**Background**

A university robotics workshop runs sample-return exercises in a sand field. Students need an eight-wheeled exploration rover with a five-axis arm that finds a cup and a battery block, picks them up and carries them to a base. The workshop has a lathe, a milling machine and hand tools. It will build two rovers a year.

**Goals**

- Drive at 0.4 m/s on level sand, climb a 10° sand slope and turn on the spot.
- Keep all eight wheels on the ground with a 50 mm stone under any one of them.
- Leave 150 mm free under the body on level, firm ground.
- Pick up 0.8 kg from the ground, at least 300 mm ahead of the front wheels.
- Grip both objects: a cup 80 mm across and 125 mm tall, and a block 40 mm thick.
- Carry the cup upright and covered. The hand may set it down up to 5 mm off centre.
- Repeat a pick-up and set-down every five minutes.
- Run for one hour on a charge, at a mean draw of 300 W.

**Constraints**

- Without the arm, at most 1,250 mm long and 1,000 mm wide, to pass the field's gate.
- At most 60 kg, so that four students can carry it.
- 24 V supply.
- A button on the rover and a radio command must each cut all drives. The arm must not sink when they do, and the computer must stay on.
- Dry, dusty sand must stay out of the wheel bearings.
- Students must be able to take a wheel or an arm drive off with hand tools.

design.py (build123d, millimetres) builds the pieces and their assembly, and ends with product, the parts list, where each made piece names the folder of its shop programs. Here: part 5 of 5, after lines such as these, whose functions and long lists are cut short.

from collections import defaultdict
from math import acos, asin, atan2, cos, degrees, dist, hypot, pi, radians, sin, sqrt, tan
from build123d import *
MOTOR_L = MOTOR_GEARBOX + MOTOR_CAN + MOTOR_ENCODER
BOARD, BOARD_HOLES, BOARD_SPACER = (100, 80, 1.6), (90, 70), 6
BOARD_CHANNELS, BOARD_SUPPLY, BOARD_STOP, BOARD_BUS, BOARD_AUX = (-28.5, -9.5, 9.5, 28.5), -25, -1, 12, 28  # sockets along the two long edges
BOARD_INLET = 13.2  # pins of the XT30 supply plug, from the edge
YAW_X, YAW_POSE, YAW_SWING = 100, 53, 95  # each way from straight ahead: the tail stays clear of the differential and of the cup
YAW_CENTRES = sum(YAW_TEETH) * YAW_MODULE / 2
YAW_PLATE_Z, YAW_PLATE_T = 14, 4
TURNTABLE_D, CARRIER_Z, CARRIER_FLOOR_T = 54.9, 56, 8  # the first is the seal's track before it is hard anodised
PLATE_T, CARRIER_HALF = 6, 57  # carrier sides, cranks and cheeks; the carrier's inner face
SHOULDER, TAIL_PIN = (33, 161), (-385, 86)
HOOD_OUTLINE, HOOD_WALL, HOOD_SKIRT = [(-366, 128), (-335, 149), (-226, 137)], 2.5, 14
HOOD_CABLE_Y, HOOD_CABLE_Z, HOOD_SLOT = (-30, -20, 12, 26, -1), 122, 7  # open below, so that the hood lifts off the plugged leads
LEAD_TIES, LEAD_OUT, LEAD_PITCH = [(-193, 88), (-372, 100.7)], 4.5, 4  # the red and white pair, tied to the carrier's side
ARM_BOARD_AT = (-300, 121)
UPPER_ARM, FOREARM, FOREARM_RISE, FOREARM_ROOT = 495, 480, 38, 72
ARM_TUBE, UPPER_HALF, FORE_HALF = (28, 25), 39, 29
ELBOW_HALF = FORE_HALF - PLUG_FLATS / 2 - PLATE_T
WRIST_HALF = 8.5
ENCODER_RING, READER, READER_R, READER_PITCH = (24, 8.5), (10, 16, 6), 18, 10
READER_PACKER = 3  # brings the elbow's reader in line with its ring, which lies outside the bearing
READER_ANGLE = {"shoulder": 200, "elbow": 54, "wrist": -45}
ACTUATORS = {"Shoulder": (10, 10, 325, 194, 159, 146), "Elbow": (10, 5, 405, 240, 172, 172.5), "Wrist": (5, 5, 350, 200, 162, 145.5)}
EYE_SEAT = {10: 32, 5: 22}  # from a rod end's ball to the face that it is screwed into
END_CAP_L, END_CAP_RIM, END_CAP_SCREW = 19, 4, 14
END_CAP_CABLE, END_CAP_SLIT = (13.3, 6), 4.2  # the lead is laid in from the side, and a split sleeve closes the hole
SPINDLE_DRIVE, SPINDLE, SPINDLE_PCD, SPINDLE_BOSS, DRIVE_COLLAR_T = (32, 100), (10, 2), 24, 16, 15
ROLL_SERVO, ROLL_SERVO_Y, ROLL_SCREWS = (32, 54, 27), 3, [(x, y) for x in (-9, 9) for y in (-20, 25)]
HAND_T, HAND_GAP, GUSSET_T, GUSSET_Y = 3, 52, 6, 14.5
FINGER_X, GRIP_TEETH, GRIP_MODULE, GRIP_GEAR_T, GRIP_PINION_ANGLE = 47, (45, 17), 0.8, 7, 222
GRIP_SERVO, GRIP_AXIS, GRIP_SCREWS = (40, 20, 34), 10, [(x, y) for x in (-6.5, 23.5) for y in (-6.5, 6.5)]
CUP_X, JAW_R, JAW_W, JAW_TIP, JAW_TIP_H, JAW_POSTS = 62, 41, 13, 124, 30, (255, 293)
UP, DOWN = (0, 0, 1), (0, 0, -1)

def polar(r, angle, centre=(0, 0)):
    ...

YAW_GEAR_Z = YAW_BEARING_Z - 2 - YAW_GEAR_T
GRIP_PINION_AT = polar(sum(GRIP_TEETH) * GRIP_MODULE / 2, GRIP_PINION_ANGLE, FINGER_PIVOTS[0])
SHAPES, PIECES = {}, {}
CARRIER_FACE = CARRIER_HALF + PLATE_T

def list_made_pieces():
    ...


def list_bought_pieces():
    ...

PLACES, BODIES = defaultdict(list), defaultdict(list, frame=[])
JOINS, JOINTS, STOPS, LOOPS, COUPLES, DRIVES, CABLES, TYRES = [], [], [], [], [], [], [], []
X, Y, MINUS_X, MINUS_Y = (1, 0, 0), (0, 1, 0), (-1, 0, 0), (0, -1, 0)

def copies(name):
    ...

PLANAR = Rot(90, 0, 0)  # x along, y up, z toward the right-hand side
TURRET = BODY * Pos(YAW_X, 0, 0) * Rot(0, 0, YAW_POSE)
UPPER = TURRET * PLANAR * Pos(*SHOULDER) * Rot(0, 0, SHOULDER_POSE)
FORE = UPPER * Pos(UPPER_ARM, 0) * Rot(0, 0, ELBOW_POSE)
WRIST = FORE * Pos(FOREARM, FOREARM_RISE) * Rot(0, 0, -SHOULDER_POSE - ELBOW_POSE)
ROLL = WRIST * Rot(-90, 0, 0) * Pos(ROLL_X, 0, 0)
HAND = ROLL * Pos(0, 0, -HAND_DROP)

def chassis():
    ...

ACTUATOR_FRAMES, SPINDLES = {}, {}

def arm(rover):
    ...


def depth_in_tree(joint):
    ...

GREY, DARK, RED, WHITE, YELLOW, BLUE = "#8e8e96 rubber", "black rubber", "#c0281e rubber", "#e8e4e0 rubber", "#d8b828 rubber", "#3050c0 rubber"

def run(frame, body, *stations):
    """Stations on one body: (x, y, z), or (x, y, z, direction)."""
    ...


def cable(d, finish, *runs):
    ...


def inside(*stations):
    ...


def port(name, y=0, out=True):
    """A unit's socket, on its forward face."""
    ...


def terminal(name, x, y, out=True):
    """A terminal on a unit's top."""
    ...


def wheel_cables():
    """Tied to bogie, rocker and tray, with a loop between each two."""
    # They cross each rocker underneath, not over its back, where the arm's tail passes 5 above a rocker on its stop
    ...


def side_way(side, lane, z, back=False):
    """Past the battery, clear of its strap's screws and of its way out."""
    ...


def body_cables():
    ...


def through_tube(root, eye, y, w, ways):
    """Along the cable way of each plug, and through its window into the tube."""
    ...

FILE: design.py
def arm_cables():
    carrier = lambda *stations: run(TURRET * PLANAR, "turret", *stations)
    upper, fore = (lambda *stations: run(UPPER, "upper arm", *stations)), (lambda *stations: run(FORE, "forearm", *stations))
    u, z = ARM_BOARD_AT
    z += BOARD[2] + 3
    front, rear, wall = u + BOARD[1] / 2 - 3, u - BOARD[1] / 2 + 3, HOOD_OUTLINE[0][0]
    channel = lambda k: (front, z, -BOARD_CHANNELS[k], X)

    def up_the_middle(x, w):
        at = (TURRET * PLANAR * Pos(x, 0, w)).position
        return inside((at.X, at.Y, -30, UP)) + carrier((x, YAW_GEAR_Z, w, Y), (x, CARRIER_Z + 6, w, Y))

    for finish, k in ((RED, 0), (WHITE, 1)):  # supply of the tail board
        out, gap = CARRIER_FACE + LEAD_OUT, LEAD_PITCH * k
        tied = [(x, y + gap - LEAD_PITCH / 2, out, MINUS_X) for x, y in LEAD_TIES]
        cable(3.5, finish, inside(terminal("Fuse block", -10 - 8 * k, 18)), up_the_middle(4 - 8 * k, 7),
              carrier((-14, 78 + gap / 2, 26), (-60, 90 + gap, 40), (-98, 96 + gap, CARRIER_HALF + 3), (-130, 90 + gap, out + 5), tied[0], (-236, 94 + gap, out + 4), (-300, 116 + gap, out + 7), (-350, 106 + gap, out + 5), tied[1], (-455, 88 + gap, 50),
                      (-430, 112 + gap, 30 - 2 * gap), (wall, HOOD_CABLE_Z, -HOOD_CABLE_Y[k], X), (u - BOARD[1] / 2 + BOARD_INLET, z, -BOARD_SUPPLY + 2.5 - 5 * k, X)))
    cable(5, DARK, inside(port("Computer", 22), (-148, 36, -70), (-138, 100, -42), *side_way(1, -2, -38), (56, 70, -40), (84, 16, -56)), up_the_middle(-5, -6),
          carrier((-16, 80, -22), (-44, 78, -38), (-110, 76, -42), (-250, 80, -44), (-385, 68, -40), (-426, 88, -32), (-426, 122, -20), (-398, 134, -13), (wall, HOOD_CABLE_Z, -HOOD_CABLE_Y[2], X), (rear, z, -BOARD_BUS, X)))
    cable(4, DARK, inside((YAW_X + 7, YAW_CENTRES, YAW_PLATE_Z - MOTOR_L - 2, X), (126, 59, -98), (144, 50, -86), (140, 28, -64), (120, 8, -54)), up_the_middle(5, -6),
          carrier((-4, 80, -28), (-80, 92, -34), (-200, 118, -30), (*channel(3)[:3], MINUS_X)))
    cable(3, DARK, inside(port("Contactor", -7), (4, -134, -64), (48, -96, -40), (78, -34, -50), (94, -10, -50)), up_the_middle(9, 1),
          carrier((4, 80, -18), (-36, 86, -33), (-110, 82, -36), (-250, 84, -38), (-385, 72, -34), (-424, 88, -24), (-414, 120, -4), (wall, HOOD_CABLE_Z, -HOOD_CABLE_Y[4], X), (rear, z, -BOARD_STOP, X)))
    hole = lambda key, m: run(ACTUATOR_FRAMES[key], f"{key} barrel", (END_CAP_CABLE[0] + 9, 0, EYE_SEAT[m] - 22), (END_CAP_CABLE[0], 0, EYE_SEAT[m], UP),
                              (END_CAP_CABLE[0], 0, EYE_SEAT[m] + END_CAP_L, UP), (END_CAP_CABLE[0] - 1, 0, ACTUATORS[key.title()][4] - SPINDLE_DRIVE[1], UP))
    cable(4, DARK, carrier(channel(0), (-236, 114, 32), (-260, 98, 36), (-350, 100, 34), (-402, 112, 28), (-410, 114, 6)), hole("shoulder", 10))
    # The elbow's and the wrist's leads each have a bight in the carrier, clear of the shoulder's barrel, as slack for the shoulder's swing
    cable(4, DARK, carrier(channel(1), (-235, 131, 9), (-145, 131, 4), (-112, 138, -20), (-80, 144, -42), (-48, 150, -20), (-8, 156, 0)), hole("elbow", 10))
    to_shoulder = lambda w, dz: carrier((-215, 124 - dz, w * 0.6), (-188, 102 - dz, w), (-156, 76 - dz, w), (-124, 100 - dz, w), (-88, 120 - dz, w), (-40, 112 - dz, w), (-4, 122 - dz, w))
    upper_tube = lambda w: upper(*through_tube(0, UPPER_ARM, 0, w, (-1, 1)))
    fore_tube = lambda side: fore(*through_tube(FOREARM_ROOT, FOREARM, FOREARM_RISE, side * FORE_HALF, (side, side)))
    cable(4, DARK, carrier(channel(2)), to_shoulder(UPPER_HALF, 0), upper_tube(UPPER_HALF + 2.2), upper((UPPER_ARM + 46, 2, 46), (UPPER_ARM + 68, -20, 44)), fore((22, 74, 14)), hole("wrist", 5))
    cable(4, DARK, inside(port("Servo fuses", -4.5), (-50, 142, -74), (24, 124, -36), (60, 64, -34), (86, 14, -50)), up_the_middle(0, 0), carrier((-18, 80, 22), (-34, 98, 36), (-14, 112, UPPER_HALF)),
          upper_tube(UPPER_HALF - 2.2), upper((UPPER_ARM + 44, -2, 48), (UPPER_ARM + 62, -22, 58)), fore((34, 52, 42)), fore_tube(1),
          run(WRIST, "wrist", (36, -4, 32), (76, 16, 34), (116, 6, 34), (130, -24, 34), (104, -54, 33)), run(HAND, "hand", (GRIP_PINION_AT[0] + GRIP_SERVO[0] - GRIP_AXIS, GRIP_PINION_AT[1], 18, MINUS_X)))
    cable(3, DARK, run(HAND, "hand", (GRIP_PINION_AT[0] + 14, GRIP_PINION_AT[1] + GRIP_SERVO[1] / 2, 20, Y), (58, 2, 16)), run(ROLL, "wrist", (54, 32, -52), (ROLL_SERVO[0] / 2, 20, -45, MINUS_X)))
    at_reader = lambda joint, centre, w, out: (*polar(READER_R + READER[0] / 2, READER_ANGLE[joint], centre), w, (*polar(out, READER_ANGLE[joint]), 0))
    elbow_reader = -ELBOW_HALF - PLATE_T - READER_PACKER - READER[2] / 2
    cable(3, DARK, carrier((rear, z, -BOARD_AUX, MINUS_X), (wall, HOOD_CABLE_Z, -HOOD_CABLE_Y[3], MINUS_X), (-388, 114, -36), (-366, 102, -48), (-250, 104, -50), (-130, 122, -50), (-40, 136, -52),
                           at_reader("shoulder", SHOULDER, READER[2] / 2 - CARRIER_HALF, -1)))
    cable(3, DARK, carrier(at_reader("shoulder", SHOULDER, READER[2] / 2 - CARRIER_HALF, 1), (-14, 140, -48), (-4, 126, -42)), upper_tube(-UPPER_HALF),
          upper((UPPER_ARM + 50, 6, -34)), fore((30, 48, -26), at_reader("elbow", (0, 0), elbow_reader, -1)))
    cable(3, DARK, fore(at_reader("elbow", (0, 0), elbow_reader, 1), (32, 30, -26)), fore_tube(-1),
          run(WRIST, "wrist", (34, -22, -24), (40, -22, -8), at_reader("wrist", (0, 0), READER[2] / 2 - WRIST_HALF, -1)))


def harness():
    wheel_cables()
    body_cables()
    arm_cables()


if __name__ == "__main__":
    list_made_pieces()
    list_bought_pieces()
    rover = chassis()
    arm(rover)
    harness()
    assembly = Compound(children=[
        *copies("Right tread drum"),  # Right tread drum
        *copies("Left tread drum"),  # Left tread drum
        *copies("Spoked ring"),  # Spoked ring
        *copies("Grouser"),  # Grouser
        *copies("Wheel hub"),  # Wheel hub
        *copies("Hub collar"),  # Hub collar
        *copies("Hub pot"),  # Hub pot
        *copies("Hub cap"),  # Hub cap
        *copies("Motor sleeve"),  # Motor sleeve
        *copies("Wheel coupling"),  # Wheel coupling
        *copies("Bogie arch"),  # Bogie arch
        *copies("Rocker arch"),  # Rocker arch
        *copies("Bogie pin"),  # Bogie pin
        *copies("Pin cap"),  # Pin cap
        *copies("Bogie hub"),  # Bogie hub
        *copies("Rocker hub"),  # Rocker hub
        *copies("Rocker axle"),  # Rocker axle
        *copies("Axle spacer"),  # Axle spacer
        *copies("Axle block"),  # Axle block
        *copies("Rocker stud"),  # Rocker stud
        *copies("Differential bar"),  # Differential bar
        *copies("Bar hub"),  # Bar hub
        *copies("Hanger"),  # Hanger
        *copies("Link sleeve"),  # Link sleeve
        *copies("Top side rail"),  # Top side rail
        *copies("Bottom side rail"),  # Bottom side rail
        *copies("Top end rail"),  # Top end rail
        *copies("Deck rail"),  # Deck rail
        *copies("Floor rail"),  # Floor rail
        *copies("Frame post"),  # Frame post
        *copies("Corner angle"),  # Corner angle
        *copies("Battery stop"),  # Battery stop
        *copies("Lid bracket"),  # Lid bracket
        *copies("Board rail"),  # Board rail
        *copies("Crush sleeve"),  # Crush sleeve
        *copies("Post insert"),  # Post insert
        *copies("Rail plug"),  # Rail plug
        *copies("Tray"),  # Tray
        *copies("Battery strap"),  # Battery strap
        *copies("Strap pad"),  # Strap pad
        *copies("Camera bracket"),  # Camera bracket
        *copies("Rear panel"),  # Rear panel
        *copies("Motor board"),  # Motor board
        *copies("Cup shelf"),  # Cup shelf
        *copies("Shelf gusset"),  # Shelf gusset
        *copies("Cup dish"),  # Cup dish
        *copies("Cup post"),  # Cup post
        *copies("Post gusset"),  # Post gusset
        *copies("Cup lid"),  # Cup lid
        *copies("Lid horn"),  # Lid horn
        *copies("Deck"),  # Deck
        *copies("Yaw motor plate"),  # Yaw motor plate
        *copies("Yaw post"),  # Yaw post
        *copies("Yaw gear"),  # Yaw gear
        *copies("Yaw pinion"),  # Yaw pinion
        *copies("Turntable"),  # Turntable
        *copies("Carrier floor"),  # Carrier floor
        *copies("Carrier side"),  # Carrier side
        *copies("Carrier stay"),  # Carrier stay
        *copies("Root plug"),  # Root plug
        *copies("Eye plug"),  # Eye plug
        *copies("Shoulder crank"),  # Shoulder crank
        *copies("Elbow cheek"),  # Elbow cheek
        *copies("Wrist cheek"),  # Wrist cheek
        *copies("Large end cap"),  # Large end cap
        *copies("Small end cap"),  # Small end cap
        *copies("Rod guide"),  # Rod guide
        *copies("Wrist base"),  # Wrist base
        *copies("Carrier pan"),  # Carrier pan
        *copies("Reader packer"),  # Reader packer
        *copies("Tail hood"),  # Tail hood
        *copies("Drive collar"),  # Drive collar
        *copies("Spindle stop"),  # Spindle stop
        *copies("Small rod plug"),  # Small rod plug
        *copies("Large rod plug"),  # Large rod plug
        *copies("Shoulder guide rod"),  # Shoulder guide rod
        *copies("Elbow guide rod"),  # Elbow guide rod
        *copies("Wrist guide rod"),  # Wrist guide rod
        *copies("Joint spacer"),  # Joint spacer
        *copies("Shoulder spacer"),  # Shoulder spacer
        *copies("Tail spacer"),  # Tail spacer
        *copies("Elbow spacer"),  # Elbow spacer
        *copies("Forearm spacer"),  # Forearm spacer
        *copies("Wrist spacer"),  # Wrist spacer
        *copies("Bar spacer"),  # Bar spacer
        *copies("Bar sleeve"),  # Bar sleeve
        *copies("Eye spacer"),  # Eye spacer
        *copies("Elbow ball spacer"),  # Elbow ball spacer
        *copies("Wrist ball spacer"),  # Wrist ball spacer
        *copies("Link ball spacer"),  # Link ball spacer
        *copies("Shoulder shaft"),  # Shoulder shaft
        *copies("Tail shaft"),  # Tail shaft
        *copies("Crank shaft"),  # Crank shaft
        *copies("Elbow shaft"),  # Elbow shaft
        *copies("Forearm shaft"),  # Forearm shaft
        *copies("Bar axle"),  # Bar axle
        *copies("Roll cover"),  # Roll cover
        *copies("Roll housing"),  # Roll housing
        *copies("Roll spacer"),  # Roll spacer
        *copies("Hand top"),  # Hand top
        *copies("Hand bottom"),  # Hand bottom
        *copies("Hand gusset"),  # Hand gusset
        *copies("Finger pin"),  # Finger pin
        *copies("Jaw post"),  # Jaw post
        *copies("Finger gear"),  # Finger gear
        *copies("Grip pinion"),  # Grip pinion
        *copies("Finger plate"),  # Finger plate
        *copies("Jaw"),  # Jaw
        *copies("Jaw pad"),  # Jaw pad
        *copies("Cup pad"),  # Cup pad
        *copies("Gear motor"),  # Gear motor
        *copies("Gear motor shaft"),  # Gear motor shaft
        *copies("Wheel bearing outer ring"),  # Wheel bearing outer ring
        *copies("Wheel bearing inner ring"),  # Wheel bearing inner ring
        *copies("Pin bearing outer ring"),  # Pin bearing outer ring
        *copies("Pin bearing inner ring"),  # Pin bearing inner ring
        *copies("Axle bearing outer ring"),  # Axle bearing outer ring
        *copies("Axle bearing inner ring"),  # Axle bearing inner ring
        *copies("Arm bearing outer ring"),  # Arm bearing outer ring
        *copies("Arm bearing inner ring"),  # Arm bearing inner ring
        *copies("Yaw bearing outer ring"),  # Yaw bearing outer ring
        *copies("Yaw bearing inner ring"),  # Yaw bearing inner ring
        *copies("Roll bearing outer ring"),  # Roll bearing outer ring
        *copies("Roll bearing inner ring"),  # Roll bearing inner ring
        *copies("Shaft seal"),  # Shaft seal
        *copies("Yaw seal"),  # Yaw seal
        *copies("Wheel circlip"),  # Wheel circlip
        *copies("Cap O-ring"),  # Cap O-ring
        *copies("Small rod end"),  # Small rod end
        *copies("Small rod end ball"),  # Small rod end ball
        *copies("Large rod end"),  # Large rod end
        *copies("Large rod end ball"),  # Large rod end ball
        *copies("Guide bush"),  # Guide bush
        *copies("Finger bush"),  # Finger bush
        *copies("Cable sleeve"),  # Cable sleeve
        *copies("Cable bung"),  # Cable bung
        *copies("Leg cable tie"),  # Leg cable tie
        *copies("Crown cable tie"),  # Crown cable tie
        *copies("Rocker cable tie"),  # Rocker cable tie
        *copies("Tray cable tie"),  # Tray cable tie
        *copies("Lead cable tie"),  # Lead cable tie
        *copies("Upper arm tube"),  # Upper arm tube
        *copies("Forearm tube"),  # Forearm tube
        *copies("Shoulder barrel"),  # Shoulder barrel
        *copies("Shoulder rod"),  # Shoulder rod
        *copies("Shoulder drive"),  # Shoulder drive
        *copies("Shoulder spindle"),  # Shoulder spindle
        *copies("Shoulder spindle nut"),  # Shoulder spindle nut
        *copies("Elbow barrel"),  # Elbow barrel
        *copies("Elbow rod"),  # Elbow rod
        *copies("Elbow drive"),  # Elbow drive
        *copies("Elbow spindle"),  # Elbow spindle
        *copies("Elbow spindle nut"),  # Elbow spindle nut
        *copies("Wrist barrel"),  # Wrist barrel
        *copies("Wrist rod"),  # Wrist rod
        *copies("Wrist drive"),  # Wrist drive
        *copies("Wrist spindle"),  # Wrist spindle
        *copies("Wrist spindle nut"),  # Wrist spindle nut
        *copies("Encoder ring"),  # Encoder ring
        *copies("Encoder reader"),  # Encoder reader
        *copies("Yaw encoder ring"),  # Yaw encoder ring
        *copies("Yaw encoder reader"),  # Yaw encoder reader
        *copies("Roll servo"),  # Roll servo
        *copies("Roll servo horn"),  # Roll servo horn
        *copies("Grip servo"),  # Grip servo
        *copies("Grip servo shaft"),  # Grip servo shaft
        *copies("Mini servo"),  # Mini servo
        *copies("Mini servo shaft"),  # Mini servo shaft
        *copies("Battery"),  # Battery
        *copies("Computer"),  # Computer
        *copies("Computer converter"),  # Computer converter
        *copies("Servo converter"),  # Servo converter
        *copies("Radio"),  # Radio
        *copies("Inertial sensor"),  # Inertial sensor
        *copies("Main fuse"),  # Main fuse
        *copies("Servo fuses"),  # Servo fuses
        *copies("Equipment fuses"),  # Equipment fuses
        *copies("Fuse block"),  # Fuse block
        *copies("Contactor"),  # Contactor
        *copies("Depth camera"),  # Depth camera
        *copies("Stop button"),  # Stop button
        *copies("Main switch"),  # Main switch
        *copies("Charge socket"),  # Charge socket
        *copies("Panel nut"),  # Panel nut
        *copies("Socket nut"),  # Socket nut
        *copies("Standoff"),  # Standoff
        *copies("Clinch nut"),  # Clinch nut
        *copies("Tie rod"),  # Tie rod
        *copies("Lock nut M3"),  # Lock nut M3
        *copies("Lock nut M5"),  # Lock nut M5
        *copies("Thin nut M5"),  # Thin nut M5
        *copies("Thin nut M10"),  # Thin nut M10
        *copies("Nylon washer"),  # Nylon washer
        *copies("Washer M3"),  # Washer M3
        *copies("Washer M5"),  # Washer M5
        *copies("Washer M6"),  # Washer M6
        *copies("Washer M8"),  # Washer M8
        *copies("Shim"),  # Shim
        *copies("Bogie stop pin"),  # Bogie stop pin
        *copies("Rocker stop pin"),  # Rocker stop pin
        *copies("Yaw stop pin"),  # Yaw stop pin
        *copies("Crank dowel"),  # Crank dowel
        *copies("Button screw M5x25"),  # Button screw M5x25
        *copies("Button screw M5x30"),  # Button screw M5x30
        *copies("Button screw M4x8"),  # Button screw M4x8
        *copies("Button screw M3x6"),  # Button screw M3x6
        *copies("Button screw M4x6"),  # Button screw M4x6
        *copies("Set screw M6x12"),  # Set screw M6x12
        *copies("Cap screw M4x12"),  # Cap screw M4x12
        *copies("Cap screw M5x20"),  # Cap screw M5x20
        *copies("Button screw M5x10"),  # Button screw M5x10
        *copies("Button screw M5x35"),  # Button screw M5x35
        *copies("Cap screw M5x10"),  # Cap screw M5x10
        *copies("Cap screw M4x16"),  # Cap screw M4x16
        *copies("Button screw M4x20"),  # Button screw M4x20
        *copies("Sunk screw M3x10"),  # Sunk screw M3x10
        *copies("Sunk screw M2.5x8"),  # Sunk screw M2.5x8
        *copies("Set screw M5x6"),  # Set screw M5x6
        *copies("Button screw M4x14"),  # Button screw M4x14
        *copies("Button screw M4x10"),  # Button screw M4x10
        *copies("Button screw M5x40"),  # Button screw M5x40
        *copies("Button screw M3x5"),  # Button screw M3x5
        *copies("Button screw M3x8"),  # Button screw M3x8
        *copies("Button screw M2.5x8"),  # Button screw M2.5x8
        *copies("Button screw M4x12"),  # Button screw M4x12
        *copies("Black button screw M3x30"),  # Black button screw M3x30
        *copies("Button screw M6x12"),  # Button screw M6x12
        *copies("Black cap screw M3x30"),  # Black cap screw M3x30
        *copies("Black cap screw M3x20"),  # Black cap screw M3x20
        *copies("Cap screw M3x10"),  # Cap screw M3x10
        *copies("Button screw M2.5x5"),  # Button screw M2.5x5
        *copies("Button screw M2.5x6"),  # Button screw M2.5x6
        *copies("Cap screw M3x20"),  # Cap screw M3x20
        *copies("Cap screw M3x50"),  # Cap screw M3x50
        *copies("Black cap screw M3x25"),  # Black cap screw M3x25
        *copies("Black button screw M6x20"),  # Black button screw M6x20
        *copies("Button screw M8x16"),  # Button screw M8x16
        *copies("Cap screw M4x25"),  # Cap screw M4x25
        *copies("Black button screw M3x6"),  # Black button screw M3x6
        *copies("Button screw M2.5x10"),  # Button screw M2.5x10
        *copies("Black button screw M4x16"),  # Black button screw M4x16
        *copies("Black button screw M5x30"),  # Black button screw M5x30
        *copies("Sunk screw M3x20"),  # Sunk screw M3x20
        *copies("Black button screw M3x20"),  # Black button screw M3x20
        *copies("Black button screw M4x8"),  # Black button screw M4x8
        *copies("Button screw M2.5x12"),  # Button screw M2.5x12
        *copies("Black sunk screw M3x45"),  # Black sunk screw M3x45
        *copies("Sunk screw M3x16"),  # Sunk screw M3x16
        *copies("Cap screw M3x8"),  # Cap screw M3x8
        *copies("Cap screw M2.5x18"),  # Cap screw M2.5x18
        *copies("Cap screw M5x45"),  # Cap screw M5x45
        *copies("Cap screw M5x40"),  # Cap screw M5x40
        *copies("Black button screw M5x16"),  # Black button screw M5x16
        *copies("Black button screw M3x8"),  # Black button screw M3x8
    ])
    product = {
        "name": "Eight-wheeled exploration rover with arm",
        "yearly": 2,
        "pieces": PIECES,
        "bodies": BODIES,
        "joins": JOINS,
        "joints": sorted(JOINTS, key=depth_in_tree),
        "stops": STOPS,
        "loops": LOOPS,
        "couples": COUPLES,
        "drives": DRIVES,
        "tools": [{"on": "Hand top-1", "at": list((HAND * Pos(FINGER_X + CUP_X, 0, -HAND_GAP / 2)).position), "payload_kg": 0.8}],
        "rolls": {"along": [1, 0, 0], "wheels": TYRES},
        "cables": CABLES,
        "order": rover.steps,
        "show": [
            {"move": {"roll": 300, "yaw": -53, "grip": 20}, "seconds": 0.9},
            {"move": {"shoulder": -36, "elbow": 12, "wrist pitch": 24}, "seconds": 0.8},
            {"move": {"grip": 0}, "seconds": 0.3},
            {"move": {"yaw": 27, "shoulder": 40, "elbow": -30, "wrist pitch": -10}, "seconds": 1},
            {"move": {"shoulder": 53, "elbow": -69, "wrist pitch": 16, "wrist roll": -75, "cup lid": 90}, "seconds": 0.7},
            {"move": {"yaw": -9, "shoulder": 51, "elbow": -67.5, "wrist pitch": 16.5, "wrist roll": -39}, "seconds": 0.6},
            {"move": {"shoulder": 42, "elbow": -68.4, "wrist pitch": 26.4}, "seconds": 0.4},
            {"move": {"grip": 12}, "seconds": 0.3},
            {"move": {"yaw": 27, "wrist roll": -75}, "seconds": 0.5},
            {"move": {"roll": 0, "yaw": 0, "shoulder": 0, "elbow": 0, "wrist pitch": 0, "wrist roll": 0, "grip": 0, "cup lid": 0}, "seconds": 1},
        ],
        # The sum of the pieces, to be weighed.
        "spec": {"grams": 46000, "volts": 24, "watts": 300, "run_hours": 1},
    }
